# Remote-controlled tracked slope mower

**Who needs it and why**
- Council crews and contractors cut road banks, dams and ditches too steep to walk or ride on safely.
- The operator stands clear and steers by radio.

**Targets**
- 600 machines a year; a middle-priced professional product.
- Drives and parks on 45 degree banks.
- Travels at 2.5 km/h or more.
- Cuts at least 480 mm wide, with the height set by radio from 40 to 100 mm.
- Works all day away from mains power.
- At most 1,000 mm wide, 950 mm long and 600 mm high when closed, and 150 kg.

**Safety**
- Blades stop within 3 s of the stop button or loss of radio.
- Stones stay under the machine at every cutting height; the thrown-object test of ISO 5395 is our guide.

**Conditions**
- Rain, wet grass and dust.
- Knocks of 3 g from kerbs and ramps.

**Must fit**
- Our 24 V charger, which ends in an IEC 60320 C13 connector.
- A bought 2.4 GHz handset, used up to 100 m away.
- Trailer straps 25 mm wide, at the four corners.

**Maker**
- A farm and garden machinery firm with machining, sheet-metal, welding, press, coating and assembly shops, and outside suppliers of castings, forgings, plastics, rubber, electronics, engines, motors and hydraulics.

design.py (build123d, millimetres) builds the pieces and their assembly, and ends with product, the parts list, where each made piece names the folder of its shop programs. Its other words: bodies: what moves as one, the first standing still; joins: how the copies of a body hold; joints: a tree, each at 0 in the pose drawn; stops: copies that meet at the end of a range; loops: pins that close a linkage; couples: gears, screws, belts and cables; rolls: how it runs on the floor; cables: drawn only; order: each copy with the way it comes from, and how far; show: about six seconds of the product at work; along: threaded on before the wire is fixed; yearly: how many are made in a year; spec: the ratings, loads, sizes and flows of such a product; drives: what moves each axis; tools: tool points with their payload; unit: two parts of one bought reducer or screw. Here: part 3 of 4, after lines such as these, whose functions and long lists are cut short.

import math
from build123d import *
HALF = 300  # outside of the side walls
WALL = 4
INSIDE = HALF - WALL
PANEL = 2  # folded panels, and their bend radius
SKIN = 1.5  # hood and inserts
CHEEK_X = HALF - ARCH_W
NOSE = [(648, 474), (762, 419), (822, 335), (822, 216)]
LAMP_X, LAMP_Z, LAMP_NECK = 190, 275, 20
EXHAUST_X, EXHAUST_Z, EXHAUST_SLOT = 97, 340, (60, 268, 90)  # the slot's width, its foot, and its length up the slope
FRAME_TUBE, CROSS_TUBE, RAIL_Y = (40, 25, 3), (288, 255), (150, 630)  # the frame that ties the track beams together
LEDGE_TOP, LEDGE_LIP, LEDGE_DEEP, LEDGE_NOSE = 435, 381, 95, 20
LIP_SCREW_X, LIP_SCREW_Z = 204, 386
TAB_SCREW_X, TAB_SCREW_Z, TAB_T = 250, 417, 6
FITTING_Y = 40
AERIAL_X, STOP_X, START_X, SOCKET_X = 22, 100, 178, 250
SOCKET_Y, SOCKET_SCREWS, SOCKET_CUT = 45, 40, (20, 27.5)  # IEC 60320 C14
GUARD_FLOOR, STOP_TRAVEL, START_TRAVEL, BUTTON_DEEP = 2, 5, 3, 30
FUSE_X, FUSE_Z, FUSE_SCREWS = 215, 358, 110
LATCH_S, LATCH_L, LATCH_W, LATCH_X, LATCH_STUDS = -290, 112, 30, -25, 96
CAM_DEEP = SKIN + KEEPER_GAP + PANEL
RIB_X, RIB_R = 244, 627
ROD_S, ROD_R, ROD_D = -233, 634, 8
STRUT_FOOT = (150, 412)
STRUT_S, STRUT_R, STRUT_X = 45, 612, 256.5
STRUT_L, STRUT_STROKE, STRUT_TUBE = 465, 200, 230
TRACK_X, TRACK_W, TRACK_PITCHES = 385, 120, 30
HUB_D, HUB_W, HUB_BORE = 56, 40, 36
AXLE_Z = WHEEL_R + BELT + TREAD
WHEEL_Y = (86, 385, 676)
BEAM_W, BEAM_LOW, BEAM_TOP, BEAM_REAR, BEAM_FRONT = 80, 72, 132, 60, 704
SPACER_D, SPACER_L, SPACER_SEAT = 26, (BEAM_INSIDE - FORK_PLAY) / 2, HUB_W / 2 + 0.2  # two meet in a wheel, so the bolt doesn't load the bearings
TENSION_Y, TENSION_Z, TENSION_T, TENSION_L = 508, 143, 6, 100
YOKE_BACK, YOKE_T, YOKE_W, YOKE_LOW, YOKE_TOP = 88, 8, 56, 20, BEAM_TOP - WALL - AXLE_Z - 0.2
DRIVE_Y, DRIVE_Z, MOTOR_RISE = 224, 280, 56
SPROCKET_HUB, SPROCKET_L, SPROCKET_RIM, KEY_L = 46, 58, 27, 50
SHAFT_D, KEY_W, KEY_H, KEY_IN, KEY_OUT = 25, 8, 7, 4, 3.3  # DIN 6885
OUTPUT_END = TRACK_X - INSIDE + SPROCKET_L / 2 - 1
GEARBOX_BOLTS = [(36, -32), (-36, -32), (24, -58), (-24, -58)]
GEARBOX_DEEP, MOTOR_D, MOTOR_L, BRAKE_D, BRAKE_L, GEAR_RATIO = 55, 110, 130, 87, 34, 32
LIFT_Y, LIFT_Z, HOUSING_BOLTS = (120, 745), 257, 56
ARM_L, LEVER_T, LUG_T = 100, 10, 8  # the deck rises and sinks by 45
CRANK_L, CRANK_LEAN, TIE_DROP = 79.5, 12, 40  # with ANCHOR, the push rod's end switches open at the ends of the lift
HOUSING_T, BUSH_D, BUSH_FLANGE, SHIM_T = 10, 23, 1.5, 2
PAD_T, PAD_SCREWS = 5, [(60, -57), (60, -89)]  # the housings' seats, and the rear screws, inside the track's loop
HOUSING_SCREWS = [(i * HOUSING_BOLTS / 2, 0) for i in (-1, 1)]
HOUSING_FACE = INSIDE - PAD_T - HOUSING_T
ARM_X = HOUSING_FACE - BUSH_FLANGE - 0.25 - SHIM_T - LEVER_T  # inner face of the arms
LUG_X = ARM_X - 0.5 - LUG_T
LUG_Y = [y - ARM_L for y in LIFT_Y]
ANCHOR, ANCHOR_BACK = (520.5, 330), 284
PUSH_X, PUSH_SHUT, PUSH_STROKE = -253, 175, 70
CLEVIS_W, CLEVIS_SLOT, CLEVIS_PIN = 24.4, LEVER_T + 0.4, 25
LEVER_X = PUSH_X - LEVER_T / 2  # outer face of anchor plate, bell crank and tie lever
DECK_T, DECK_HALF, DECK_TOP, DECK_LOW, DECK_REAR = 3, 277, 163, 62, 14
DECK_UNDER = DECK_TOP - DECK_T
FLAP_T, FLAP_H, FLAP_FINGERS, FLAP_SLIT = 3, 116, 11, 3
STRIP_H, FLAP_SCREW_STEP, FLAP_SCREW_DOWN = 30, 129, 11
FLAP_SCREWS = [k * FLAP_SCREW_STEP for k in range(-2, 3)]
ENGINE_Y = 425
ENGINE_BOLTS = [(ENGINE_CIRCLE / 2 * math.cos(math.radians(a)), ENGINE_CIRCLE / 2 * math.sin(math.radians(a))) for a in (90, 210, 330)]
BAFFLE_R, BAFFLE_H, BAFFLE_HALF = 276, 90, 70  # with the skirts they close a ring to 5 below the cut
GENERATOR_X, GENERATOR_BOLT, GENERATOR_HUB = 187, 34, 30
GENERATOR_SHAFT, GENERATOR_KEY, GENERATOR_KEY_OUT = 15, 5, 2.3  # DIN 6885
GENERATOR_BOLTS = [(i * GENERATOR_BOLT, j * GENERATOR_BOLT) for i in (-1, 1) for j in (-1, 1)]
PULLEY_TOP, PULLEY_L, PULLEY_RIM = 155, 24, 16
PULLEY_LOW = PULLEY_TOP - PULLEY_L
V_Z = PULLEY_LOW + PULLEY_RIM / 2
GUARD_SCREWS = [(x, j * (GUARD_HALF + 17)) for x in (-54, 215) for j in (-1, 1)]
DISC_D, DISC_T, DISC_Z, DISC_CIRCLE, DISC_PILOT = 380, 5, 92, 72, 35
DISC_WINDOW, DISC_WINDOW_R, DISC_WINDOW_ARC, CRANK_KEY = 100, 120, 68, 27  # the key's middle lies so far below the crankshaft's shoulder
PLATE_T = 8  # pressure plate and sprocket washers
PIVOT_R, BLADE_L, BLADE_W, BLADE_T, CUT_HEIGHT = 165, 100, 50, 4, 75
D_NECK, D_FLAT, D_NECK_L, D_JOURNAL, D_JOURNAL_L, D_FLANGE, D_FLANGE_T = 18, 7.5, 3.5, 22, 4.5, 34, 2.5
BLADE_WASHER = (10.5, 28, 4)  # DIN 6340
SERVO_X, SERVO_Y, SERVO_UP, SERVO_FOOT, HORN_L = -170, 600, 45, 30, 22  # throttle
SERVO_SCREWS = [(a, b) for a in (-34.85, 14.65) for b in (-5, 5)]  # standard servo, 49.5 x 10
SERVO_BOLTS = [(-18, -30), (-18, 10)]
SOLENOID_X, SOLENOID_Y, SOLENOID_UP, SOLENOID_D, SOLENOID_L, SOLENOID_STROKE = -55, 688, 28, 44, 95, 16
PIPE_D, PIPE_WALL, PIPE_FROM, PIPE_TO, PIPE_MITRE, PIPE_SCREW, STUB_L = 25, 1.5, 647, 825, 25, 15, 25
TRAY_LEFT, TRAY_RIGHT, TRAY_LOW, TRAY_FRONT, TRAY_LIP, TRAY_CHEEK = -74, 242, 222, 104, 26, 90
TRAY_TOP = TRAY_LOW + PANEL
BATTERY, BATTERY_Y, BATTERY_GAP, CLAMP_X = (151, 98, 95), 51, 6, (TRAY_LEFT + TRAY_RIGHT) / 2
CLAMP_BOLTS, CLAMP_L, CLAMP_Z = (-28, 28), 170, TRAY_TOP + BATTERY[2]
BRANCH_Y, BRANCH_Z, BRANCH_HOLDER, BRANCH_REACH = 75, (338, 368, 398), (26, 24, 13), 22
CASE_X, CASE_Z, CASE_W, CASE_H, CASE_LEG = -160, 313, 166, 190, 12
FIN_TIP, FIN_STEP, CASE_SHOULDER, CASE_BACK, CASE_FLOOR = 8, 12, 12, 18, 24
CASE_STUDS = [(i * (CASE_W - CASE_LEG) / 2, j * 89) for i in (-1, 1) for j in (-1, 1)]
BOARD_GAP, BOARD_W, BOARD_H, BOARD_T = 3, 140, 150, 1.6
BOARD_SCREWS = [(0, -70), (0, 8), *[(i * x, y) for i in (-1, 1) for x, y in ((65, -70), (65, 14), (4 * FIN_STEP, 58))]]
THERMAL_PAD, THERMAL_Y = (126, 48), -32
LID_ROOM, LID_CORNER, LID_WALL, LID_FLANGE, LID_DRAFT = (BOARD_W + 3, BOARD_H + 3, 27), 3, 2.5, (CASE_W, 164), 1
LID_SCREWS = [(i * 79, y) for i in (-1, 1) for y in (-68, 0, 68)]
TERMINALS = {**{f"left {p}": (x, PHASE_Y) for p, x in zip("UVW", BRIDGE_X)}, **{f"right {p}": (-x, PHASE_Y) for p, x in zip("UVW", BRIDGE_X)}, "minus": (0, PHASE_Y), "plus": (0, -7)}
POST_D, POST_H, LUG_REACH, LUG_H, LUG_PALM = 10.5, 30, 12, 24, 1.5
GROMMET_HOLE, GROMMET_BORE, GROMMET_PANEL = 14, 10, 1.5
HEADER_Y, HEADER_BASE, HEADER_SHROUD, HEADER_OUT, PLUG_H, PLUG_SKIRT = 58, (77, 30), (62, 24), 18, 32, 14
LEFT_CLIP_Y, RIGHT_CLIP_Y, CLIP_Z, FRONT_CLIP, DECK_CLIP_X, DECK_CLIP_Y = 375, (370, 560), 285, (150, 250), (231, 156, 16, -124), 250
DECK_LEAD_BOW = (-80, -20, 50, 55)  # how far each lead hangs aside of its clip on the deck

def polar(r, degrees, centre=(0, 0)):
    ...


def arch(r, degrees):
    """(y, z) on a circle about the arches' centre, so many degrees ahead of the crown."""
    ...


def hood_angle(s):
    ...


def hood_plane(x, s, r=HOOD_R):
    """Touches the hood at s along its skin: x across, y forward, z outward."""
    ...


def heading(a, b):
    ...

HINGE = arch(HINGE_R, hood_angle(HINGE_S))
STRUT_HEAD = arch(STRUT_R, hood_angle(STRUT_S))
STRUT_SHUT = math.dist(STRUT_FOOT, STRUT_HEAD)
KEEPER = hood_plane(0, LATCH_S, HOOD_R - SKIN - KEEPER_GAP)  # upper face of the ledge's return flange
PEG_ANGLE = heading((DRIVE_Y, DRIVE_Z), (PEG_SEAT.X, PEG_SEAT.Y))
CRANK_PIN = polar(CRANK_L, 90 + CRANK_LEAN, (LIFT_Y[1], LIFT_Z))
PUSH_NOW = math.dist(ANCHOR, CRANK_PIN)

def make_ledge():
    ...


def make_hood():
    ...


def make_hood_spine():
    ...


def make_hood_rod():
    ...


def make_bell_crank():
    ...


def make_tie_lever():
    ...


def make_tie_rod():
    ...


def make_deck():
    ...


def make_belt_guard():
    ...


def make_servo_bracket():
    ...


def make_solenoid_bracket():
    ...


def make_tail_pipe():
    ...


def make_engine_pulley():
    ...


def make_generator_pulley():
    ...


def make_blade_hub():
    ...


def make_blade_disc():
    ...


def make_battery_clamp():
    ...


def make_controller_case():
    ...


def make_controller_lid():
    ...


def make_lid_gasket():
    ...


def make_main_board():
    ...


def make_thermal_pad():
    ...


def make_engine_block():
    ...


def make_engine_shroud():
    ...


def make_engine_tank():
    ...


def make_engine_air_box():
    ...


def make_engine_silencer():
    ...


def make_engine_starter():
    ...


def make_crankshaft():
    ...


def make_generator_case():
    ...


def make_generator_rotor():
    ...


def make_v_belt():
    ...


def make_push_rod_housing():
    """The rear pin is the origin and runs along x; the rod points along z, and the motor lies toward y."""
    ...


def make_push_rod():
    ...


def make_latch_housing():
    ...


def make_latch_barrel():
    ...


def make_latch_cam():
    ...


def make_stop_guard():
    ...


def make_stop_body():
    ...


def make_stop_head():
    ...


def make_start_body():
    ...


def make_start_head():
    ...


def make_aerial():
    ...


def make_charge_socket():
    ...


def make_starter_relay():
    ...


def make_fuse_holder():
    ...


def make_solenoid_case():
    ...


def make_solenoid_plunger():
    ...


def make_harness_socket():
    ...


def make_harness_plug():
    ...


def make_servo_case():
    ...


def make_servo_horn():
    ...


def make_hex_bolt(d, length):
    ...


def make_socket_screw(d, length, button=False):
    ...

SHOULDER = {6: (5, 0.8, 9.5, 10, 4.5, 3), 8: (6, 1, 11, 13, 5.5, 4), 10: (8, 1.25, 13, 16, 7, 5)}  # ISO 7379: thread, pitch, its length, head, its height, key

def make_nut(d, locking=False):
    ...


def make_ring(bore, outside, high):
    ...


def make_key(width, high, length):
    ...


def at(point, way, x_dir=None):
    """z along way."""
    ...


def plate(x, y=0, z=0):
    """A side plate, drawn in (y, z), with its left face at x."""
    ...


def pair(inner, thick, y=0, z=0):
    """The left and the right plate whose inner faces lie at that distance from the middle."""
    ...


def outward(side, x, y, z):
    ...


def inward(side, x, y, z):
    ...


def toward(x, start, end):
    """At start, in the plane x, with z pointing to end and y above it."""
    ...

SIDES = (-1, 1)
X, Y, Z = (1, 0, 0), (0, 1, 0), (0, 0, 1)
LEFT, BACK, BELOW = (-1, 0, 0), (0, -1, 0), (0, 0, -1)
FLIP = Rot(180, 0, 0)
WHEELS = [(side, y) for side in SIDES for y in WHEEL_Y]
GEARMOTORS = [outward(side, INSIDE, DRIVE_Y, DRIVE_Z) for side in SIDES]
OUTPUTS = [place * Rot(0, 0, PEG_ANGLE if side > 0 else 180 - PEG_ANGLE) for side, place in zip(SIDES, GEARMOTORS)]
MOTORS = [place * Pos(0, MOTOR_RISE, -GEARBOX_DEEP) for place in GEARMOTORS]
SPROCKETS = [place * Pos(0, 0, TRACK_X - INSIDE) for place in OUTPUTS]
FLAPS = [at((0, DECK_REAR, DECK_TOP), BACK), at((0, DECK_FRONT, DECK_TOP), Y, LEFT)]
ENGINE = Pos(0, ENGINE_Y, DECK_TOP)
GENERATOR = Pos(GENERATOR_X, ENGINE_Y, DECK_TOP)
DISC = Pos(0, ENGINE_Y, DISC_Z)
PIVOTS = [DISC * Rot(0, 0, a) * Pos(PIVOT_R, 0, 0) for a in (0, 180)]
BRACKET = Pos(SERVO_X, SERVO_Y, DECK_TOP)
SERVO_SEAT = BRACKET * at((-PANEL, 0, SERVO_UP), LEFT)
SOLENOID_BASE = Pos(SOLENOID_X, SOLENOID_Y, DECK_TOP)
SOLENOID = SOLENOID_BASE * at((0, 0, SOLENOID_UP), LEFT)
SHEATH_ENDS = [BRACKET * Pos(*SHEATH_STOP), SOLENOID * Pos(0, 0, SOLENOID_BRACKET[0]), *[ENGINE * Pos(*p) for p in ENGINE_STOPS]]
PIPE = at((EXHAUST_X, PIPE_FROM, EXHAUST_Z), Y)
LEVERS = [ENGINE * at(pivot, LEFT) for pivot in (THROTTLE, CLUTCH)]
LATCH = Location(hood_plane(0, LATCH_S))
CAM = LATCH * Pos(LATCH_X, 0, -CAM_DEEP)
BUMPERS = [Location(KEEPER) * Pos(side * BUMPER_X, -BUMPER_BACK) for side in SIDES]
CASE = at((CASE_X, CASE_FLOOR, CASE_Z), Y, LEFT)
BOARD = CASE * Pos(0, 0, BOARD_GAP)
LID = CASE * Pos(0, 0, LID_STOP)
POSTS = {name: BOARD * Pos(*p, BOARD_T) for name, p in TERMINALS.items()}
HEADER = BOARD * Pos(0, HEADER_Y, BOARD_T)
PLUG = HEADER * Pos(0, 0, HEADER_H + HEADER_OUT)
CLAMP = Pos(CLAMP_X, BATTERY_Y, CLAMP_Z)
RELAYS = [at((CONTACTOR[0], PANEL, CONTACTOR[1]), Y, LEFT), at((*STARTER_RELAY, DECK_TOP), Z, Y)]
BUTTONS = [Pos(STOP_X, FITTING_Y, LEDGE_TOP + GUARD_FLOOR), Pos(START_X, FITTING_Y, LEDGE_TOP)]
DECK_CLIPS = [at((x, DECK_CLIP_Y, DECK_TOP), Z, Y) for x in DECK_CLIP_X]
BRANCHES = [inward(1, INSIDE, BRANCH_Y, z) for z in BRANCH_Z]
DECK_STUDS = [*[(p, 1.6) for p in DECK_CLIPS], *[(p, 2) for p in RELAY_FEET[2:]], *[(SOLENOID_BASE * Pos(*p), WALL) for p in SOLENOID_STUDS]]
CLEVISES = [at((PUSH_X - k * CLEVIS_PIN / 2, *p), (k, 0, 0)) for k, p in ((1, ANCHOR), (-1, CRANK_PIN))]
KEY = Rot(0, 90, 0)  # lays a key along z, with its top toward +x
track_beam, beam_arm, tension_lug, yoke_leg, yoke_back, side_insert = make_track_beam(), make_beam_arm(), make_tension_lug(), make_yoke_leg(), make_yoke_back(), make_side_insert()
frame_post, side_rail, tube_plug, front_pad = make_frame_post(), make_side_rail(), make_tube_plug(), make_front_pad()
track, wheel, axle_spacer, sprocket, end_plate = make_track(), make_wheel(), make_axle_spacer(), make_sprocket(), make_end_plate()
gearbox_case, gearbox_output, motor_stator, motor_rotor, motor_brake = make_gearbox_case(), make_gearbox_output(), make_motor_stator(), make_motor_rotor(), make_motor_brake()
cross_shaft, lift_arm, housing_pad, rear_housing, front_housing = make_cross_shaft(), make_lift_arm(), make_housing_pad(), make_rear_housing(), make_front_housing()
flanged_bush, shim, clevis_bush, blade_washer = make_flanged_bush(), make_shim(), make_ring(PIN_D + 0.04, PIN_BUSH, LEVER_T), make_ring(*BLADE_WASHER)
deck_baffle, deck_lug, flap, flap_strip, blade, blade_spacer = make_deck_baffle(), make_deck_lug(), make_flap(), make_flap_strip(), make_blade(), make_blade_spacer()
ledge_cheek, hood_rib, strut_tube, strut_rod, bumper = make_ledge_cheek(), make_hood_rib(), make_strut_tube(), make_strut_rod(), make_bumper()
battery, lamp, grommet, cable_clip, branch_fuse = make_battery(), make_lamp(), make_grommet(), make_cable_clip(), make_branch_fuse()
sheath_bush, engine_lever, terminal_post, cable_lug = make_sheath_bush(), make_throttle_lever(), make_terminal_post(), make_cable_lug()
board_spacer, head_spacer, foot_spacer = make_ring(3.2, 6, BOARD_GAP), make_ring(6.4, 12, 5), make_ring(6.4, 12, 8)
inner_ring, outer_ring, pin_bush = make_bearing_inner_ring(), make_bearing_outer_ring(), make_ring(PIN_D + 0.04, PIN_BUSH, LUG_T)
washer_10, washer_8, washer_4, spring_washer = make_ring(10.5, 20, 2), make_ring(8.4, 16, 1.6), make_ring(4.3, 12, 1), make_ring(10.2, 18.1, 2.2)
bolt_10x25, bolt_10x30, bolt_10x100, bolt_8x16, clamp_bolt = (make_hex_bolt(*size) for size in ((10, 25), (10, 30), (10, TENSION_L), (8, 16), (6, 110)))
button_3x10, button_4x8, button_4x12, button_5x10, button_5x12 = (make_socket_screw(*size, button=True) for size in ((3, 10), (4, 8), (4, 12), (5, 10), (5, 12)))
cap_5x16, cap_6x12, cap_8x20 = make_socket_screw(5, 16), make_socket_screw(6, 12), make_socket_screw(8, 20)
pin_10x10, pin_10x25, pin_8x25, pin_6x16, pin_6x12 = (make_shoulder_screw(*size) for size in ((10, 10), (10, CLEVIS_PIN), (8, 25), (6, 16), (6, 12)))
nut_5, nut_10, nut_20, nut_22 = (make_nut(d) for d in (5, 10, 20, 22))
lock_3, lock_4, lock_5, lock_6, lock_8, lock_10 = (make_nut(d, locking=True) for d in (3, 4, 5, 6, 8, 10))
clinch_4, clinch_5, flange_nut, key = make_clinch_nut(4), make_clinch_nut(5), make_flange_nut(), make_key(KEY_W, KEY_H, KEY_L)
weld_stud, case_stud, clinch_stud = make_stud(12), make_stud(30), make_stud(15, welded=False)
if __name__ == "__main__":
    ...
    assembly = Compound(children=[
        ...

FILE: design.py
        *[at((s * TRACK_X + k * HUB_W / 2, y, AXLE_Z), (-k, 0, 0)) * inner_ring for s, y in WHEELS for k in SIDES],  # Bearing inner ring
        *[at((s * TRACK_X + k * SPACER_L, y, AXLE_Z), (-k, 0, 0)) * axle_spacer for s, y in WHEELS for k in SIDES],  # Axle spacer
        *[at((s * TRACK_X + k * BEAM_W / 2, y, AXLE_Z), (k, 0, 0)) * washer_10 for s, y in WHEELS for k in SIDES],  # Axle washer
        *[outward(s, TRACK_X + BEAM_W / 2 + 2, y, AXLE_Z) * bolt_10x100 for s, y in WHEELS],  # Axle bolt
        *[inward(s, TRACK_X - BEAM_W / 2 - 2, y, AXLE_Z) * lock_10 for s, y in WHEELS],  # Axle nut
        *[Pos(s * TRACK_X, 0, 0) * p * yoke_leg for s in SIDES for p in pair(YOKE_W / 2 - WALL, WALL, WHEEL_Y[2], AXLE_Z)],  # Yoke leg
        *[at((s * TRACK_X, WHEEL_Y[2] - YOKE_BACK, AXLE_Z), Y, LEFT) * yoke_back for s in SIDES],  # Yoke back
        *[at((s * TRACK_X, WHEEL_Y[2] - YOKE_BACK - 6.4, TENSION_Z), Y) * bolt_10x100 for s in SIDES],  # Tension screw
        *[at((s * TRACK_X, y, TENSION_Z), way) * nut_10 for s in SIDES for y, way in ((TENSION_Y + TENSION_T, Y), (TENSION_Y, BACK))],  # Tension nut
        *[p * gearbox_case for p in GEARMOTORS],  # Gearbox case
        *[p * gearbox_output for p in OUTPUTS],  # Gearbox output
        *[p * motor_stator for p in MOTORS],  # Motor stator
        *[p * motor_rotor for p in MOTORS],  # Motor rotor
        *[p * Pos(0, 0, -MOTOR_L) * motor_brake for p in MOTORS],  # Motor brake
        *[p * Pos(*bolt, WALL) * bolt_8x16 for p in GEARMOTORS for bolt in GEARBOX_BOLTS],  # Gearbox bolt
        *[p * sprocket for p in SPROCKETS],  # Sprocket
        *[p * Pos(SHAFT_D / 2 - KEY_IN, 0, 0) * KEY * key for p in SPROCKETS],  # Shaft key
        *[p * Pos(0, 0, SPROCKET_L / 2) * end_plate for p in SPROCKETS],  # End plate
        *[p * Pos(0, 0, SPROCKET_L / 2 + PLATE_T) * spring_washer for p in SPROCKETS],  # Spring washer
        *[p * Pos(0, 0, SPROCKET_L / 2 + PLATE_T + 2.2) * bolt_10x25 for p in SPROCKETS],  # Sprocket bolt

        *[plate(0, y, LIFT_Z) * cross_shaft for y in LIFT_Y],  # Cross shaft
        *[p * lift_arm for y in LIFT_Y for p in pair(ARM_X, LEVER_T, y, LIFT_Z)],  # Lift arm
        plate(LEVER_X, LIFT_Y[0], LIFT_Z) * make_tie_lever(),  # Tie lever-1
        plate(LEVER_X, LIFT_Y[1], LIFT_Z) * make_bell_crank(),  # Bell crank-1
        *[p * housing_pad for p in pair(INSIDE - PAD_T, PAD_T, LIFT_Y[0], LIFT_Z)],  # Housing pad
        *[p * front_pad for p in pair(INSIDE - PAD_T, PAD_T, LIFT_Y[1], LIFT_Z)],  # Front pad
        *[p * rear_housing for p in pair(HOUSING_FACE, HOUSING_T, LIFT_Y[0], LIFT_Z)],  # Rear housing
        *[inward(s, HOUSING_FACE, LIFT_Y[0], LIFT_Z) * flanged_bush for s in SIDES],  # Rear bush
        *[outward(s, HALF, LIFT_Y[0] + y, LIFT_Z + z) * cap_8x20 for s in SIDES for y, z in PAD_SCREWS],  # Pad screw
        *[inward(s, INSIDE - PAD_T, LIFT_Y[1], LIFT_Z) * front_housing for s in SIDES],  # Front housing
        *[inward(s, HOUSING_FACE, LIFT_Y[1], LIFT_Z) * flanged_bush for s in SIDES],  # Front bush
        *[outward(s, HALF, LIFT_Y[1] + y, LIFT_Z + z) * cap_8x20 for s in SIDES for y, z in HOUSING_SCREWS],  # Housing screw
        *[outward(s, ARM_X + LEVER_T, y, LIFT_Z) * shim for y in LIFT_Y for s in SIDES],  # Shim
        plate(LEVER_X + LEVER_T + 1, sum(LIFT_Y) / 2, LIFT_Z - TIE_DROP) * make_tie_rod(),  # Tie rod-1
        *[p * pin_bush for y in LUG_Y for p in pair(LUG_X, LUG_T, y, LIFT_Z)],  # Pin bush
        *[plate(LEVER_X + LEVER_T + 1, y, LIFT_Z - TIE_DROP) * pin_bush for y in LIFT_Y],  # Pin bush
        *[inward(s, ARM_X, y, LIFT_Z) * pin_10x10 for y in LUG_Y for s in SIDES],  # Link pin
        *[plate(LEVER_X + LEVER_T, y, LIFT_Z - TIE_DROP) * pin_10x10 for y in LIFT_Y],  # Link pin
        toward(PUSH_X, ANCHOR, CRANK_PIN) * make_push_rod_housing(),  # Push rod housing-1
        toward(PUSH_X, ANCHOR, CRANK_PIN) * Pos(0, 0, PUSH_NOW) * make_push_rod(),  # Push rod-1
        *[plate(LEVER_X, *p) * clevis_bush for p in (ANCHOR, CRANK_PIN)],  # Clevis bush
        *[p * pin_10x25 for p in CLEVISES],  # Push rod pin
        *[p * FLIP * lock_8 for p in CLEVISES],  # Push rod nut

        Location() * make_deck(),  # Deck-1
        *[Pos(0, ENGINE_Y, DECK_UNDER - BAFFLE_H) * Rot(0, 0, a) * deck_baffle for a in (180, 0)],  # Deck baffle
        *[p * deck_lug for y in LUG_Y for p in pair(LUG_X, LUG_T, y, LIFT_Z)],  # Deck lug
        *[p * Pos(0, 0, -DECK_T) * clinch_stud for p, _ in DECK_STUDS],  # Deck stud
        *[p * Pos(0, 0, under) * flange_nut for p, under in DECK_STUDS],  # Deck nut
        RELAYS[1] * make_starter_relay(),  # Starter relay-1
        *[p * flap for p in FLAPS],  # Flap
        *[p * Pos(0, 0, FLAP_T) * flap_strip for p in FLAPS],  # Flap strip
        *[p * Pos(x, -FLAP_SCREW_DOWN, FLAP_T + DECK_T) * cap_5x16 for p in FLAPS for x in FLAP_SCREWS],  # Flap screw
        *[p * Pos(x, -FLAP_SCREW_DOWN, -DECK_T) * FLIP * lock_5 for p in FLAPS for x in FLAP_SCREWS],  # Flap nut
        ENGINE * make_engine_block(),  # Engine block-1
        ENGINE * make_engine_shroud(),  # Engine shroud-1
        ENGINE * make_engine_tank(),  # Engine tank-1
        ENGINE * make_engine_air_box(),  # Engine air box-1
        ENGINE * make_engine_silencer(),  # Engine silencer-1
        ENGINE * make_engine_starter(),  # Engine starter-1
        PIPE * make_tail_pipe(),  # Tail pipe-1
        PIPE * at((PIPE_D / 2, 0, PIPE_SCREW), X) * make_socket_screw(5, 8, button=True),  # Pipe screw-1
        ENGINE * make_crankshaft(),  # Crankshaft-1
        LEVERS[0] * engine_lever,  # Throttle lever-1
        LEVERS[1] * engine_lever,  # Clutch lever-1
        *[ENGINE * Pos(*p, -DECK_T) * FLIP * bolt_8x16 for p in ENGINE_BOLTS],  # Engine bolt
        GENERATOR * make_generator_case(),  # Generator case-1
        GENERATOR * make_generator_rotor(),  # Generator rotor-1
        *[GENERATOR * Pos(*p, -DECK_T) * FLIP * washer_8 for p in GENERATOR_BOLTS],  # Generator washer
        *[GENERATOR * Pos(*p, -DECK_T - 1.6) * FLIP * bolt_8x16 for p in GENERATOR_BOLTS],  # Generator bolt
        Pos(SHAFT_D / 2 - KEY_IN, ENGINE_Y, PULLEY_TOP - CRANK_KEY) * KEY * key,  # Shaft key-3
        Pos(GENERATOR_X + GENERATOR_SHAFT / 2 - 3, ENGINE_Y, PULLEY_TOP - 11) * KEY * make_key(GENERATOR_KEY, GENERATOR_KEY, 16),  # Generator key-1

        Pos(0, ENGINE_Y, PULLEY_LOW) * make_engine_pulley(),  # Engine pulley-1
        Pos(GENERATOR_X, ENGINE_Y, PULLEY_LOW) * make_generator_pulley(),  # Generator pulley-1
        Pos(GENERATOR_X, ENGINE_Y, PULLEY_LOW) * FLIP * make_ring(6.4, 25, 3),  # Pulley washer-1
        Pos(GENERATOR_X, ENGINE_Y, PULLEY_LOW - 3) * FLIP * make_hex_bolt(6, 16),  # Pulley bolt-1
        Pos(0, ENGINE_Y, V_Z) * make_v_belt(),  # V-belt-1
        Pos(0, ENGINE_Y, DECK_UNDER) * make_belt_guard(),  # Belt guard-1
        *[ENGINE * Pos(*p) * clinch_5 for p in GUARD_SCREWS],  # Guard nut
        *[ENGINE * Pos(*p, -DECK_T - PANEL) * FLIP * button_5x10 for p in GUARD_SCREWS],  # Guard screw
        DISC * Pos(0, 0, DISC_T) * make_blade_hub(),  # Blade hub-1
        DISC * make_blade_disc(),  # Blade disc-1
        *[DISC * Pos(*polar(DISC_CIRCLE / 2, a)) * FLIP * bolt_8x16 for a in (30, 150, 270)],  # Disc screw
        DISC * FLIP * end_plate,  # End plate-3
        DISC * Pos(0, 0, -PLATE_T) * FLIP * make_hex_bolt(9.525, 38),  # Centre screw-1
        *[p * Pos(0, 0, CUT_HEIGHT - DISC_Z) * blade for p in PIVOTS],  # Blade
        *[p * blade_spacer for p in PIVOTS],  # Blade spacer
        *[p * Pos(0, 0, -D_JOURNAL_L - D_FLANGE_T) * FLIP * bolt_10x30 for p in PIVOTS],  # Blade bolt
        *[p * Pos(0, 0, DISC_T) * blade_washer for p in PIVOTS],  # Blade washer
        PIVOTS[0] * Pos(0, 0, DISC_T + BLADE_WASHER[2]) * spring_washer,  # Spring washer-3
        PIVOTS[1] * Pos(0, 0, DISC_T + BLADE_WASHER[2]) * spring_washer,  # Spring washer-4
        *[p * Pos(0, 0, DISC_T + BLADE_WASHER[2] + 2.2) * lock_10 for p in PIVOTS],  # Blade nut
        BRACKET * make_servo_bracket(),  # Servo bracket-1
        *[BRACKET * Pos(x, y, -DECK_T) * FLIP * button_5x12 for x, y in SERVO_BOLTS],  # Bracket screw
        *[BRACKET * Pos(x, y, PANEL) * lock_5 for x, y in SERVO_BOLTS],  # Bracket nut
        *[p * sheath_bush for p in SHEATH_ENDS],  # Sheath bush
        SERVO_SEAT * make_servo_case(),  # Servo case-1
        SERVO_SEAT * make_servo_horn(),  # Servo horn-1
        *[SERVO_SEAT * Pos(*hole, 2.5) * button_3x10 for hole in SERVO_SCREWS],  # Servo screw
        *[SERVO_SEAT * Pos(*hole, -PANEL) * FLIP * lock_3 for hole in SERVO_SCREWS],  # Servo nut
        SOLENOID_BASE * make_solenoid_bracket(),  # Solenoid bracket-1
        SOLENOID * make_solenoid_case(),  # Solenoid case-1
        SOLENOID * make_solenoid_plunger(),  # Solenoid plunger-1
        SOLENOID * Pos(0, 0, WALL) * nut_20,  # Solenoid nut-1

        Pos(CASE_X, 0, CASE_Z) * make_controller_case(),  # Controller case-1
        *[CASE * Pos(*p, PANEL - CASE_FLOOR) * case_stud for p in CASE_STUDS],  # Case stud
        *[CASE * Pos(*p) * flange_nut for p in CASE_STUDS],  # Case nut
        CASE * Pos(0, THERMAL_Y) * make_thermal_pad(),  # Thermal pad-1
        *[CASE * Pos(*p) * board_spacer for p in BOARD_SCREWS],  # Board spacer
        BOARD * make_main_board(),  # Main board-1
        *[BOARD * Pos(*p, BOARD_T) * button_3x10 for p in BOARD_SCREWS],  # Board screw
        *[p * terminal_post for p in POSTS.values()],  # Terminal post
        HEADER * make_harness_socket(),  # Harness socket-1
        CASE * make_lid_gasket(),  # Lid gasket-1
        LID * make_controller_lid(),  # Controller lid-1
        *[LID * Pos(*p, LID_ROOM[2] + GROMMET_PANEL) * grommet for p in TERMINALS.values()],  # Grommet
        *[LID * Pos(*p, LID_WALL) * button_3x10 for p in LID_SCREWS],  # Lid screw
        *[p * Pos(0, 0, POST_H) * cable_lug for p in POSTS.values()],  # Cable lug
        *[p * Pos(0, 0, POST_H + LUG_PALM) * cap_6x12 for p in POSTS.values()],  # Lug screw
        PLUG * make_harness_plug(),  # Harness plug-1
        *[Pos(CLAMP_X + s * (BATTERY[0] + BATTERY_GAP) / 2, BATTERY_Y, TRAY_TOP) * Rot(0, 0, 90 - 90 * s) * battery for s in SIDES],  # Battery
        CLAMP * make_battery_clamp(),  # Battery clamp-1
        *[Pos(CLAMP_X, BATTERY_Y + y, TRAY_LOW) * FLIP * clamp_bolt for y in CLAMP_BOLTS],  # Clamp bolt
        *[CLAMP * Pos(0, y, PANEL) * lock_6 for y in CLAMP_BOLTS],  # Clamp nut
        at((FUSE_X, PANEL, FUSE_Z), Y) * make_fuse_holder(),  # Fuse holder-1
        *[at((FUSE_X + s * FUSE_SCREWS / 2, 0, FUSE_Z), BACK) * button_4x12 for s in SIDES],  # Fuse screw
        *[at((FUSE_X + s * FUSE_SCREWS / 2, PANEL + 4, FUSE_Z), Y) * lock_4 for s in SIDES],  # Fuse nut

        Location() * make_ledge(),  # Ledge-1
        *[p * ledge_cheek for p in pair(HALF, PANEL)],  # Ledge cheek
        *[at((s * LIP_SCREW_X, PANEL, LIP_SCREW_Z), Y) * clinch_4 for s in SIDES],  # Lip nut
        *[at((s * LIP_SCREW_X, -PANEL, LIP_SCREW_Z), BACK) * button_4x8 for s in SIDES],  # Lip screw
        *[at((s * TAB_SCREW_X, LEDGE_DEEP, TAB_SCREW_Z), Y) * button_5x10 for s in SIDES],  # Tab screw
        *[p * bumper for p in BUMPERS],  # Bumper
        *[p * Pos(0, 0, -PANEL) * FLIP * lock_4 for p in BUMPERS],  # Bumper nut
        Pos(AERIAL_X, FITTING_Y, LEDGE_TOP) * make_aerial(),  # Aerial-1
        Pos(AERIAL_X, FITTING_Y, LEDGE_TOP - PANEL) * FLIP * make_nut(12),  # Aerial nut-1
        Pos(STOP_X, FITTING_Y, LEDGE_TOP) * Rot(0, 0, -10) * make_stop_guard(),  # Stop guard-1
        BUTTONS[0] * make_stop_body(),  # Stop body-1
        BUTTONS[0] * make_stop_head(),  # Stop head-1
        BUTTONS[1] * make_start_body(),  # Start body-1
        BUTTONS[1] * make_start_head(),  # Start head-1
        *[Pos(x, FITTING_Y, LEDGE_TOP - PANEL) * FLIP * nut_22 for x in (STOP_X, START_X)],  # Button nut
        Pos(SOCKET_X, SOCKET_Y, LEDGE_TOP) * make_charge_socket(),  # Charge socket-1
        *[Pos(SOCKET_X, SOCKET_Y + s * SOCKET_SCREWS / 2, LEDGE_TOP + 3) * button_3x10 for s in SIDES],  # Socket screw
        *[Pos(SOCKET_X, SOCKET_Y + s * SOCKET_SCREWS / 2, LEDGE_TOP - PANEL) * FLIP * lock_3 for s in SIDES],  # Socket nut

        Location() * make_hood(),  # Hood-1
        *[p * hood_rib for p in pair(RIB_X, WALL)],  # Hood rib
        plate(-WALL / 2) * make_hood_spine(),  # Hood spine-1
        plate(0, *arch(ROD_R, hood_angle(ROD_S))) * make_hood_rod(),  # Hood rod-1
        *[inward(s, CHEEK_X, *HINGE) * pin_8x25 for s in SIDES],  # Hinge pin
        *[outward(s, CHEEK_X + WALL, *HINGE) * lock_6 for s in SIDES],  # Hinge nut
        *[outward(s, CHEEK_X + WALL, *STRUT_FOOT) * nut_5 for s in SIDES],  # Strut nut
        *[toward(s * STRUT_X, STRUT_HEAD, STRUT_FOOT) * strut_tube for s in SIDES],  # Strut tube
        *[toward(s * STRUT_X, STRUT_HEAD, STRUT_FOOT) * Pos(0, 0, STRUT_SHUT) * strut_rod for s in SIDES],  # Strut rod
        *[inward(s, CHEEK_X, *STRUT_FOOT) * pin_6x16 for s in SIDES],  # Strut foot pin
        *[outward(s, RIB_X + WALL, *STRUT_HEAD) * pin_6x12 for s in SIDES],  # Strut head pin
        *[inward(s, CHEEK_X, *STRUT_FOOT) * foot_spacer for s in SIDES],  # Strut foot spacer
        *[outward(s, RIB_X + WALL, *STRUT_HEAD) * head_spacer for s in SIDES],  # Strut head spacer
        *[inward(s, RIB_X, *STRUT_HEAD) * nut_5 for s in SIDES],  # Strut head nut
        LATCH * make_latch_housing(),  # Latch housing-1
        LATCH * Pos(LATCH_X, 0, 0) * make_latch_barrel(),  # Latch barrel-1
        CAM * make_latch_cam(),  # Latch cam-1
        CAM * Pos(0, 0, -3) * FLIP * washer_4,  # Cam washer-1
        CAM * Pos(0, 0, -4) * FLIP * button_4x8,  # Cam screw-1
        *[LATCH * Pos(s * LATCH_STUDS / 2, 0, -SKIN) * FLIP * lock_4 for s in SIDES],  # Latch nut
    ])


# ---- Product
BLUE, GREY, DARK, BLACK = "#10a8e0 paint", "#6b7385 paint", "#4a4a50 paint", "#1c1d22 paint"
ZINC, RED, PLASTIC, RUBBER = "zinc steel", "#d81830 plastic", "black plastic", "black rubber"
PLATE, SHEET, BAR = "mild steel S235", "steel DC01", "steel C45"
PITCH = {3: 0.5, 4: 0.7, 5: 0.8, 6: 1, 8: 1.25, 9.525: 25.4 / 24, 10: 1.5, 12: 1, 20: 1.5, 22: 1.5}
GEARMOTOR = "brushless motor 24 V 600 W with Hall sensors, 32:1 gearbox and 4 N m spring brake"
PETROL = "single-cylinder petrol engine 224 cc, 5.5 kW, vertical shaft 25 mm, 24 V electric start, flywheel brake 12 N m with kill switch, spark arrester"
ALTERNATOR = "permanent-magnet generator 28 V 1000 W with rectifier and regulator"
ACTUATOR = f"electric linear actuator 24 V, 1500 N, 6 mm/s, stroke {PUSH_STROKE}, with end switches and clevis ends"
SEALED_BEARING = "BEARING 6004 2RS"
GAS_SPRING = f"gas spring with eyes 6/15, stroke {STRUT_STROKE}, length {STRUT_L}, 50 N"
FLUSH_LATCH = "flush quarter-turn panel latch 112 x 30"
STOP_BUTTON = "one-piece sealed emergency stop switch, 22 mm hole, 40 mm mushroom, 2 NC, 5 A"
START_BUTTON = "one-piece sealed latching on/off button with 24 V lamp, 22 mm hole, 1 NO, 5 A"
SERVO = "servo standard 60 g, waterproof, 6 to 7.4 V, 2 N m"
PULL_SOLENOID = f"tubular pull solenoid 24 V, 80 W to pull and 10 W to hold, 70 N, stroke {SOLENOID_STROKE}, M20 nose"


def tapped(d, start, end, male=False):
    return {"male": male, "d": d, "pitch": PITCH[d], "from": list(start), "to": list(end)}


def through(d, thick, *points):
    return [tapped(d, (*p, 0), (*p, thick)) for p in points]


def made(name, material, finish, *threads):
    return {name: {"folder": name.lower().replace(" ", "_"), "material": material, "finish": finish, **({"threads": list(threads)} if threads else {})}}


def unit(name, bought, material, finish, grams, *threads, **more):
    return {name: {"bought": bought, "material": material, "finish": finish, "grams": grams, **({"threads": list(threads)} if threads else {}), **more}}


def standard(bought, *names, finish=ZINC):
    return {name: {"bought": bought, "finish": finish} for name in names}


def shoulder_screw(name, d, length, grams):
    thread, _, reach = SHOULDER[d][:3]
    return unit(name, f"shoulder screw {d} x {length}, M{thread}, ISO 7379, 12.9", "alloy steel 12.9", "blackened steel", grams, tapped(thread, (0, 0, -2), (0, 0, -reach), True))


def stud(name, length, finish, grams):
    return unit(name, f"weld stud M5 x {length}, ISO 13918 PT, steel 4.8, copper plated", PLATE, finish, grams, tapped(5, (0, 0, 1), (0, 0, length), True))


def n(name, *numbers):
    return [f"{name}-{k}" for k in numbers]


def every(name, count):
    return n(name, *range(1, count + 1))


def joined(how, first, *others):
    return [[first, other, how] for other in others]


def hinge(name, on, moves, point, axis=X, **more):
    return {"name": name, "type": "hinge", "on": on, "moves": moves, "at": list(point), "axis": list(axis), **more}


def slide(name, on, moves, point, axis, ends, **more):
    return {"name": name, "type": "slide", "on": on, "moves": moves, "at": list(point), "axis": list(axis), "range": list(ends), **more}


def put(copies, way=None, travel=0, **more):
    return {"put": [copies] if isinstance(copies, str) else copies, **({"from": list(way), "travel": travel} if way else {}), **more}


def group(name, *steps):
    return {"group": name, "steps": list(steps)}


def way_to(start, end):
    return (0, *polar(1, heading(start, end)))


def world(place, point=(0, 0, 0)):
    return list((place * Pos(*point)).position)


HANDS = [(1, "left", -1), (2, "right", 1)]
THROTTLE_SWING, BRAKE_SWING = 30, 45  # pulled, the clutch lever frees the flywheel brake and opens the kill switch; its own spring puts both back
STUDS = [("Side wall-1", X), *[("Side wall-2", LEFT)] * 2, *[("Front cover-1", BACK)] * 2, *[("Side wall-2", LEFT)] * 3, *[("Rear panel-1", Y)] * 3]
WHEEL_NAMES = [f"{hand} {name}" for _, hand, _ in HANDS for name in ("rear idler", "roller", "front idler")]
LATCH_UP, KEEPER_UP = tuple(hood_plane(0, LATCH_S).z_dir), tuple(KEEPER.z_dir)
LATCH_DOWN = tuple(-hood_plane(0, LATCH_S).z_dir)


def wheel_steps(k):
    """A wheel is built on its two spacers, lifted into the beam and bolted through."""
    ends = list(zip((2 * k - 1, 2 * k), (LEFT, X)))
    side, out = k // 3, WHEELS[k - 1][0]
    yoke = [group(f"yoke {side}", put(f"Yoke back-{side}"), put(n("Yoke leg", 2 * side - 1, 2 * side), Y, 10)), put(f"@yoke {side}", BACK, 120)] if k % 3 == 0 else []
    return [
        group(f"wheel {k}", put(f"Wheel-{k}"), *[put([f"Bearing outer ring-{e}", f"Bearing inner ring-{e}"], way, 20) for e, way in ends], *yoke, *[put(f"Axle spacer-{e}", way, 40) for e, way in ends]),
        put(f"@wheel {k}", BELOW, 150),
        *[put(f"Axle washer-{e}", way, 20) for e, way in ends], put(f"Axle bolt-{k}", (out, 0, 0), 110), put(f"Axle nut-{k}", (-out, 0, 0), 20),
    ]


def drive_steps(k, side):
    out = (side, 0, 0)
    return [
        put([f"{name}-{k}" for name in ("Gearbox case", "Gearbox output", "Motor stator", "Motor rotor", "Motor brake")], path=[[-side * 148, 0, 0], [0, 0, 320]]),
        put(n("Gearbox bolt", *range(4 * k - 3, 4 * k + 1)), out, 30),
        put(f"Shaft key-{k}", (0, *polar(1, PEG_ANGLE)), 20),
        put(f"Sprocket-{k}", out, 70), put(f"End plate-{k}", out, 20), put(f"Spring washer-{k}", out, 20), put(f"Sprocket bolt-{k}", out, 35),
        put(f"Track-{k}", in_place="wound"),  # an endless track, levered on with the front idler slid back
    ]


def link_steps(k, end, lever_name):
    """A cross shaft with its levers welded on and a bushed housing slid on each end, pinned to the deck."""
    ends = [(1, 2 * k - 1, LEFT, X), (2, 2 * k, X, LEFT)]
    return [
        *[group(f"{end} housing {h}", put(f"{end} housing-{h}"), put(f"{end} bush-{h}", within, 20)) for h, _, _, within in ends],
        group(f"{end} link", put(f"Cross shaft-{k}"), put(lever_name, LEFT, 50), *[put(f"Lift arm-{e}", out, 30) for _, e, out, _ in ends],
              *[put("Clevis bush-2", X, 15)] * (end == "Front"), *[put(f"@{end} housing {h}", out, 20) for h, _, out, _ in ends]),
        put(f"@{end} link", Z, 80), *[put(f"Link pin-{e}", within, 35) for _, e, _, within in ends],
    ]


def flap_steps(k, way):
    five = range(5 * k - 4, 5 * k + 1)
    return [put(f"Flap-{k}", way, 20), put(f"Flap strip-{k}", way, 20), put(n("Flap nut", *five), BELOW, 110), put(n("Flap screw", *five), way, 30)]


def cable(d, colour, leaves, arrives, *points):
    """Through points on the frame, or (body, point); it leaves and arrives along the two ways."""
    bodies, spots = zip(*[p if isinstance(p[0], str) else ("frame", p) for p in points])
    runs = [(Vector(b) - Vector(a)).normalized() for a, b in zip(spots, spots[1:])]
    ways = [leaves, *[(a + b).normalized() for a, b in zip(runs, runs[1:])], arrives]
    return {"d": d, "finish": f"{colour} rubber", "through": [[body, list(spot), list(way)] for body, spot, way in zip(bodies, spots, ways)]}


def lead(name):
    """Where a lead leaves the lug on one of the controller's posts."""
    return world(POSTS[name], (0, LUG_REACH, POST_H + LUG_H))


def pin(column, row):
    """Where a cable leaves the harness plug: columns from the right, in an upper and a lower row."""
    return world(PLUG, (8 * (column - 3), 6 * row, PLUG_H - PLUG_SKIRT))


def gland(side, degrees, x=INSIDE - GEARBOX_DEEP - MOTOR_L + 6, r=MOTOR_D / 2):
    """The last two points of a lead that enters a motor from the rear, so many degrees above its axis."""
    return [(side * x, *polar(r + more, 180 - degrees, (DRIVE_Y, DRIVE_Z + MOTOR_RISE))) for more in (14, 0)]


def clipped(clips, way):
    """Through the loops of these clips, one way or the other."""
    return [world(p, (way * s * 12, 16, 6)) for p in clips for s in SIDES]


def bowden(k, name, start, *bow):
    """From what pulls it, through its sheath between two bushes, to the engine's lever."""
    first, last = SHEATH_ENDS[k], SHEATH_ENDS[k + 2]
    leaves = tuple(Plane(first).z_dir)
    return cable(3, "black", leaves, BELOW, start, *on_deck(*[world(first, (0, 0, z)) for z in (-5, 8)], *bow, *[world(last, (0, 0, z)) for z in (8, -5)]), (name, world(LEVERS[k], (-HORN_L, 0, 4))))


def on_deck(*points):
    return [("deck", p) for p in points]


def to_deck(k, aside=0):
    """Down ahead of the rear shaft, in a sideways bow that gives as the deck rises or sinks, and through a clip on the deck."""
    x, bow = DECK_CLIP_X[k] - 16 + aside, DECK_LEAD_BOW[k]
    return [(x + bow, 150, 290), (x + bow, 160, 250), *on_deck((x + bow / 6, 195, DECK_TOP + 10), *[(x, y, z) for _, y, z in clipped([DECK_CLIPS[k]], 1)], (x, CROSS_TUBE[0] + 4, DECK_TOP + 8))]


POLE_Z = CLAMP_Z + 6
MINUS, LINK_IN, PLUS, LINK_OUT = [(CLAMP_X + s * (BATTERY[0] + BATTERY_GAP / 2 - 13), BATTERY_Y + j * 28, POLE_Z) for s in SIDES for j in SIDES]
FUSE_OUT, FUSE_IN = [(FUSE_X + s * 30.5, PANEL + 30, FUSE_Z) for s in SIDES]
(AUX_IN, AUX_OUT), (SAFE_OUT, SAFE_IN), (CHARGE_OUT, CHARGE_IN) = [[world(p, (BRANCH_REACH - s * 7, 8.5, BRANCH_HOLDER[2])) for s in SIDES] for p in BRANCHES]
MAIN_IN, MAIN_OUT, START_IN, START_OUT = [world(p, (s * 12, 0, high + 10)) for p, high in zip(RELAYS, (46, 38)) for s in SIDES]
MAIN_COIL, START_COIL = [world(p, (0, can / 2 + 4, high - 6)) for p, can, high in zip(RELAYS, (42, 38), (46, 38))]
STOP_END, START_END = [world(p, (0, 0, -BUTTON_DEEP)) for p in BUTTONS]
LAMP_ENDS = [(s * LAMP_X, NOSE[-1][0] - 18, LAMP_Z) for s in SIDES]
PHASES = list(zip("UVW", ("yellow", "green", "blue"), (-10, -24, -38)))

product = {
    "name": "Remote-controlled tracked mower",
    "yearly": 600,
    "pieces": {
        **made("Side wall", PLATE, BLUE), **made("Arch strip", SHEET, BLUE), **made("Arch cheek", PLATE, BLUE), **made("Anchor plate", PLATE, BLUE),
        **made("Cross tube", PLATE, BLUE), **made("Frame post", PLATE, BLUE), **made("Side rail", PLATE, BLUE),
        **made("Rear panel", SHEET, BLUE), **made("Front cover", SHEET, BLUE), **made("Battery tray", SHEET, BLUE), **made("Lashing bracket", SHEET, BLUE),
        **made("Ledge tab", PLATE, BLUE), **made("Track beam", PLATE, BLUE), **made("Beam arm", PLATE, BLUE), **made("Tension lug", PLATE, BLUE),
        **made("Side insert", SHEET, DARK), **made("Ledge", SHEET, BLACK), **made("Ledge cheek", SHEET, BLACK),
        **made("Hood", SHEET, GREY), **made("Hood rib", PLATE, GREY), **made("Hood spine", PLATE, GREY), **made("Hood rod", PLATE, GREY),
        **made("Wheel", "cast iron", BLACK), **made("Axle spacer", BAR, ZINC), **made("Yoke leg", PLATE, BLACK), **made("Yoke back", PLATE, BLACK),
        **made("Sprocket", "ductile iron", BLACK), **made("End plate", PLATE, ZINC),
        **made("Cross shaft", "structural steel S355", BLACK), **made("Lift arm", PLATE, BLACK), **made("Bell crank", PLATE, BLACK), **made("Tie lever", PLATE, BLACK),
        **made("Tie rod", PLATE, BLACK), **made("Housing pad", PLATE, BLUE), **made("Front pad", PLATE, BLUE), **made("Rear housing", PLATE, ZINC), **made("Front housing", PLATE, ZINC),
        **made("Deck", PLATE, BLACK), **made("Deck baffle", PLATE, BLACK), **made("Deck lug", PLATE, BLACK), **made("Flap", "rubber NR", RUBBER), **made("Flap strip", PLATE, BLACK),
        **made("Belt guard", SHEET, BLACK), **made("Servo bracket", SHEET, ZINC), **made("Solenoid bracket", PLATE, ZINC), **made("Tail pipe", "stainless steel 304", "stainless steel"),
        **made("Engine pulley", BAR, ZINC), **made("Generator pulley", BAR, ZINC), **made("Blade hub", BAR, ZINC), **made("Blade disc", "structural steel S355", BLACK),
        **made("Blade", "alloy steel 42CrMo4", "blackened steel"), **made("Blade spacer", BAR, ZINC),
        **made("Battery clamp", SHEET, ZINC), **made("Controller case", "aluminium 6063-T6", "aluminium"), **made("Controller lid", "ABS V0", PLASTIC),
        **made("Lid gasket", "foam", "black foam"), **made("Main board", "FR4", "green plastic"),

        **unit("Track", "rubber track 120 x 60 x 30, with steel cords", "rubber", "#34353a rubber", 4500, flexible=True),
        **unit("Gearbox case", GEARMOTOR, "cast aluminium", "#8e9094 paint", 1500, *[tapped(8, (*p, 0), (*p, -14)) for p in GEARBOX_BOLTS]),
        **unit("Gearbox output", GEARMOTOR, "steel", "steel", 1300, tapped(10, (0, 0, OUTPUT_END), (0, 0, OUTPUT_END - 24))),
        **unit("Motor stator", GEARMOTOR, "aluminium, steel and copper", "black paint", 2300),
        **unit("Motor rotor", GEARMOTOR, "steel", "steel", 900),
        **unit("Motor brake", GEARMOTOR, "steel", "black paint", 750),
        **unit("Engine block", PETROL, "cast aluminium", "aluminium", 6600, *[tapped(8, (*p, 0), (*p, 16)) for p in ENGINE_BOLTS]),
        **unit("Engine shroud", PETROL, "pressed steel", "black paint", 1400),
        **unit("Engine tank", PETROL, "HDPE", PLASTIC, 500),
        **unit("Engine air box", PETROL, "PP and aluminium", PLASTIC, 700),
        **unit("Engine silencer", PETROL, "pressed steel", "black paint", 1000, tapped(5, *[(EXHAUST_X + r, PIPE_FROM + PIPE_SCREW - ENGINE_Y, EXHAUST_Z - DECK_TOP) for r in (PIPE_D / 2 - PIPE_WALL, 7)])),
        **unit("Engine starter", PETROL, "steel", "black paint", 900),
        **unit("Crankshaft", PETROL, "forged steel", "steel", 3500, tapped(9.525, (0, 0, DISC_Z + 8 - DECK_TOP), (0, 0, DISC_Z + 38 - DECK_TOP))),
        **unit("Throttle lever", PETROL, "steel", ZINC, 10), **unit("Clutch lever", PETROL, "steel", ZINC, 10),
        **unit("Generator case", ALTERNATOR, "aluminium, steel and copper", "aluminium", 3400, *[tapped(8, (*p, 0), (*p, 16)) for p in GENERATOR_BOLTS]),
        **unit("Generator rotor", ALTERNATOR, "steel", "steel", 1500, tapped(6, (0, 0, PULLEY_LOW + 1 - DECK_TOP), (0, 0, PULLEY_LOW + 17 - DECK_TOP))),
        **unit("V-belt", "narrow V-belt XPZ, 10 wide, 650 pitch length", "rubber", RUBBER, 40, flexible=True),
        **unit("Push rod housing", ACTUATOR, "aluminium and zinc", "aluminium", 700), **unit("Push rod", ACTUATOR, "stainless steel", "chrome", 250),
        **unit("Strut tube", GAS_SPRING, "steel", "black paint", 105), **unit("Strut rod", GAS_SPRING, "steel", "chrome", 60),
        **unit("Latch housing", FLUSH_LATCH, "zinc", "black paint", 95, *[tapped(4, (s * LATCH_STUDS / 2, 0, 0), (s * LATCH_STUDS / 2, 0, -9), True) for s in SIDES]),
        **unit("Latch barrel", FLUSH_LATCH, "zinc", "black paint", 20, tapped(4, (0, 0, -CAM_DEEP - 2.8), (0, 0, 6.2 - CAM_DEEP))),
        **unit("Latch cam", "ramped latch cam 47 long, square 8", "steel", ZINC, 20),
        **unit("Bumper", "conical rubber buffer with stud 15 x 15, M4 x 10", "rubber", RUBBER, 4, tapped(4, (0, 0, 0), (0, 0, -10), True)),
        **unit("Stop guard", "guard collar for 22 mm emergency stop buttons", "ABS", "#f2d818 plastic", 22),
        **unit("Stop body", STOP_BUTTON, "PA6", "#f0b818 plastic", 35, tapped(22, (0, 0, 0), (0, 0, -16), True)), **unit("Stop head", STOP_BUTTON, "PC", RED, 14),
        **unit("Start body", START_BUTTON, "PA6", PLASTIC, 12, tapped(22, (0, 0, 0), (0, 0, -16), True)), **unit("Start head", START_BUTTON, "PC", "#b01040 plastic", 6),
        **unit("Button nut", "panel nut M22 x 1.5", "PA6", PLASTIC, 3, *through(22, 6, (0, 0))),
        **unit("Aerial", "puck aerial 2.4 GHz, 48 mm, M12 stud", "ABS", PLASTIC, 40, tapped(12, (0, 0, 0), (0, 0, -14), True)),
        **unit("Aerial nut", "panel nut M12 x 1", "brass", "nickel", 4, *through(12, 4, (0, 0))),
        **unit("Charge socket", "charging inlet, C14 pattern, 10 A, flange 52 x 24", "PA6", PLASTIC, 11),
        **unit("Lamp", "LED lamp 24 V 5 W, 56 mm, M20 stud", "aluminium and PC", "white plastic", 50, tapped(20, (0, 0, 0), (0, 0, -18), True)),
        **unit("Battery", "sealed lead-acid battery 12 V 12 Ah", "ABS and lead", "dark grey plastic", 3900),
        **unit("Contactor", "sealed contactor 24 V coil, 200 A", "steel and copper", PLASTIC, 380), **unit("Starter relay", "starter relay 24 V coil, 150 A", "steel and copper", ZINC, 220),
        **unit("Fuse holder", "ANL fuse holder with fuse 125 A 32 V", "PA6-GF30", PLASTIC, 90), **unit("Branch fuse", "sealed blade fuse holder with lug, and fuse 7.5 A 32 V", "PA6", PLASTIC, 15),
        **unit("Charge fuse", "sealed holder with lug, with fuse T5 A 250 V and blocking diode 10 A 600 V", "PA6", PLASTIC, 20),
        **unit("Receiver", "sealed radio control receiver 2.4 GHz, 5 V, serial bus with telemetry and fail-safe, SMA socket", "ABS", PLASTIC, 18),
        **unit("Terminal post", "board terminal post M6, 10.5 x 30, with solder pins, 160 A", "brass", "tin-plated brass", 21, tapped(6, (0, 0, POST_H), (0, 0, POST_H - 14))),
        **unit("Cable lug", "tubular cable lug M6, angled 90 degrees, with sleeve, 6 to 16 mm2", "copper", "tin-plated copper", 9),
        **unit("Harness socket", "sealed 35-way board header with panel seal, keyed, 17 A", "PBT-GF30", PLASTIC, 45),
        **unit("Harness plug", "sealed 35-way plug with latch, keyed, 17 A", "PA6", PLASTIC, 35),
        **unit("Solenoid case", PULL_SOLENOID, "steel and copper", ZINC, 820, tapped(20, (0, 0, 0), (0, 0, 18), True)), **unit("Solenoid plunger", PULL_SOLENOID, "steel", "nickel", 77),
        **unit("Sheath bush", "push-in end bush for a Bowden cable, 6 mm hole", "PA6", PLASTIC, 1),
        **unit("Servo case", SERVO, "PA6-GF30", PLASTIC, 58), **unit("Servo horn", SERVO, "aluminium", "aluminium", 3),
        **unit("Thermal pad", "insulating thermal gap pad 126 x 48, 3.5 thick and squeezed to 3, 3 W/mK", "silicone", "light blue plastic", 55),
        **unit("Board spacer", "nylon round spacer M3 x 3, bore 3.2, outside 6", "PA6", "white plastic", 0.1),
        **unit("Grommet", "rubber grommet for a 14 mm hole, 14 x 10, 1.5 mm panel", "rubber", RUBBER, 1, flexible=True),
        **unit("Cable clip", "nylon cable clip for 8 mm, M5 stud", "PA6", PLASTIC, 1.5),
        **stud("Weld stud", 12, BLUE, 1.6), **stud("Case stud", 30, BLUE, 3.8),
        **{k: v for name in ("Stud nut", "Deck nut", "Case nut") for k, v in unit(name, "serrated flange nut M5, class 8, zinc plated, DIN 6923", "steel", ZINC, 2.1, *through(5, 5, (0, 0))).items()},
        **unit("Tube plug", "ribbed tube end plug 40 x 25, for a wall of 3", "LDPE", PLASTIC, 5),
        **unit("Front bush", "flanged composite bush 20 x 23 x 11.5, flange 30", "steel with bronze and PTFE lining", "tin-plated steel", 12),
        **unit("Rear bush", "flanged composite bush 20 x 23 x 11.5, flange 30", "steel with bronze and PTFE lining", "tin-plated steel", 12),
        **unit("Shim", "snap-on spacer clip for a 20 mm shaft, 30 x 2", "acetal (POM)", "white plastic", 0.8, flexible=True),
        **unit("Strut foot spacer", "nylon round spacer M6 x 8, bore 6.4, outside 12", "PA6", "white plastic", 0.7), **unit("Strut head spacer", "nylon round spacer M6 x 5, bore 6.4, outside 12", "PA6", "white plastic", 0.5),
        **unit("Pin bush", "wrapped composite bush 10 x 12 x 8", "steel with bronze and PTFE lining", "tin-plated steel", 2),
        **unit("Clevis bush", "wrapped composite bush 10 x 12 x 10", "steel with bronze and PTFE lining", "tin-plated steel", 2.6),
        **unit("Blade washer", "hardened heavy washer M10, DIN 6340, 10.5 x 28 x 4", "steel, 350 HV", "blackened steel", 16),
        **unit("Shaft key", "parallel key DIN6885 A 8 x 7 x 50, steel C45", BAR, "bright steel", 21),
        **unit("Generator key", "parallel key DIN6885 A 5 x 5 x 16, steel C45", BAR, "bright steel", 3),
        **unit("Centre screw", "hexagon bolt 3/8-24 UNF x 1 1/2, grade 8", "alloy steel", ZINC, 29, tapped(9.525, (0, 0, -6), (0, 0, -38), True)),
        **unit("Spring washer", "spring lock washer M10, DIN 127 B, 10.2 x 18.1 x 2.2", "spring steel", ZINC, 3),
        **unit("Pulley washer", "heavy washer M6, 6.4 x 25 x 3", "steel", ZINC, 11), **unit("Cam washer", "large washer M4, 4.3 x 12 x 1", "steel", ZINC, 1),
        **shoulder_screw("Link pin", 10, 10, 20), **shoulder_screw("Push rod pin", 10, CLEVIS_PIN, 29), **shoulder_screw("Hinge pin", 8, 25, 17),
        **shoulder_screw("Strut foot pin", 6, 16, 7), **shoulder_screw("Strut head pin", 6, 12, 6),
        **unit("Bearing outer ring", SEALED_BEARING, "steel", "steel", 40), **unit("Bearing inner ring", SEALED_BEARING, "steel", "steel", 29),
        **standard(f"ISO4017 M10x{TENSION_L}", "Axle bolt"), **standard("ISO4017 M10x25", "Sprocket bolt"), **standard("ISO4017 M10x30", "Blade bolt"), **standard(f"ISO4017 M10x{TENSION_L}", "Tension screw", finish="blackened steel"),
        **standard("ISO4017 M8x16", "Gearbox bolt", "Engine bolt", "Generator bolt", "Disc screw"), **standard("ISO4017 M6x16", "Pulley bolt"), **standard("ISO4017 M6x110", "Clamp bolt"),
        **standard("ISO4762 M8x20", "Housing screw", "Pad screw", finish="blackened steel"), **standard("ISO4762 M6x12", "Lug screw"), **standard("ISO4762 M5x16", "Flap screw"),
        **standard("ISO7380 M3x10", "Board screw", "Lid screw", "Servo screw", "Socket screw"), **standard("ISO7380 M5x8", "Pipe screw", finish="stainless steel"),
        **standard("ISO7380 M4x8", "Lip screw", "Cam screw"), **standard("ISO7380 M4x12", "Insert screw", "Fuse screw"),
        **standard("ISO7380 M5x10", "Guard screw", "Tab screw"), **standard("ISO7380 M5x12", "Bracket screw"),
        **standard("ISO10511 M3", "Servo nut", "Socket nut"), **standard("ISO4035 M20x1.5", "Lamp nut", "Solenoid nut"), **standard("ISO4032 M5", "Strut nut", "Strut head nut"), **standard("ISO4032 M10", "Tension nut"),
        **standard("ISO10511 M4", "Insert nut", "Fuse nut", "Bumper nut", "Latch nut"), **standard("ISO7040 M5", "Flap nut", "Bracket nut"),
        **standard("ISO7040 M6", "Clamp nut", "Hinge nut"), **standard("ISO7040 M8", "Push rod nut"), **standard("ISO7040 M10", "Blade nut", "Axle nut"),
        **standard("ISO7089 M10", "Axle washer"), **standard("ISO7089 M8", "Generator washer"),
        **standard("CLINCH M4", "Lip nut"), **standard("CLINCH M5", "Guard nut"), **standard("STUD M5x15", "Deck stud"),
    },

    "bodies": {
        "frame": ["Side wall-1"],
        **{f"{hand} sprocket": [f"{name}-{k}" for name in ("Gearbox output", "Sprocket", "Shaft key", "End plate", "Spring washer", "Sprocket bolt")] for k, hand, _ in HANDS},
        **{f"{hand} rotor": [f"Motor rotor-{k}"] for k, hand, _ in HANDS},
        **{name: [f"Wheel-{k}", *n("Bearing outer ring", 2 * k - 1, 2 * k)] for k, name in enumerate(WHEEL_NAMES, 1)},
        "rear link": ["Cross shaft-1", "Tie lever-1", *n("Lift arm", 1, 2), *n("Link pin", 1, 2, 5), *n("Shim", 1, 2)],
        "front link": ["Cross shaft-2", "Bell crank-1", *n("Lift arm", 3, 4), *n("Link pin", 3, 4, 6), "Clevis bush-2", *n("Shim", 3, 4)],
        "tie rod": ["Tie rod-1", *n("Pin bush", 5, 6)],
        "push rod housing": ["Push rod housing-1", "Push rod pin-1", "Push rod nut-1"],
        "push rod": ["Push rod-1", "Push rod pin-2", "Push rod nut-2"],
        "deck": ["Deck-1", *every("Deck baffle", 2), *every("Deck lug", 4), *every("Pin bush", 4), *every("Flap", 2), *every("Flap strip", 2), *every("Flap screw", 10), *every("Flap nut", 10),
                 *[f"Engine {name}-1" for name in ("block", "shroud", "tank", "air box", "silencer", "starter")], *every("Engine bolt", 3),
                 "Generator case-1", *every("Generator washer", 4), *every("Generator bolt", 4), "V-belt-1", "Belt guard-1", *every("Guard nut", 4), *every("Guard screw", 4),
                 "Servo bracket-1", *every("Sheath bush", 4), *every("Bracket screw", 2), *every("Bracket nut", 2), "Servo case-1", *every("Servo screw", 4), *every("Servo nut", 4),
                 "Solenoid bracket-1", "Solenoid case-1", "Solenoid nut-1", "Starter relay-1", *every("Deck stud", 8), *every("Deck nut", 8), *n("Cable clip", 6, 7, 8, 9), "Tail pipe-1", "Pipe screw-1"],
        "cutter": ["Crankshaft-1", "Shaft key-3", "Engine pulley-1", "Blade hub-1", "Blade disc-1", *every("Disc screw", 3), "End plate-3", "Centre screw-1",
                   *every("Blade spacer", 2), *every("Blade bolt", 2), *every("Blade washer", 2), *n("Spring washer", 3, 4), *every("Blade nut", 2)],
        **{f"blade {k}": [f"Blade-{k}"] for k in (1, 2)},
        "generator rotor": ["Generator rotor-1", "Generator key-1", "Generator pulley-1", "Pulley washer-1", "Pulley bolt-1"],
        "throttle horn": ["Servo horn-1"],
        "plunger": ["Solenoid plunger-1"],
        "throttle lever": ["Throttle lever-1"],
        "clutch lever": ["Clutch lever-1"],
        "hood": ["Hood-1", *every("Hood rib", 2), "Hood spine-1", "Hood rod-1", *every("Strut head pin", 2), *every("Strut head spacer", 2), *every("Strut head nut", 2), "Latch housing-1", *every("Latch nut", 2)],
        "latch": ["Latch barrel-1", "Latch cam-1", "Cam washer-1", "Cam screw-1"],
        **{f"{hand} strut tube": [f"Strut tube-{k}"] for k, hand, _ in HANDS},
        **{f"{hand} strut rod": [f"Strut rod-{k}"] for k, hand, _ in HANDS},
        "stop head": ["Stop head-1"],
        "start head": ["Start head-1"],
    },
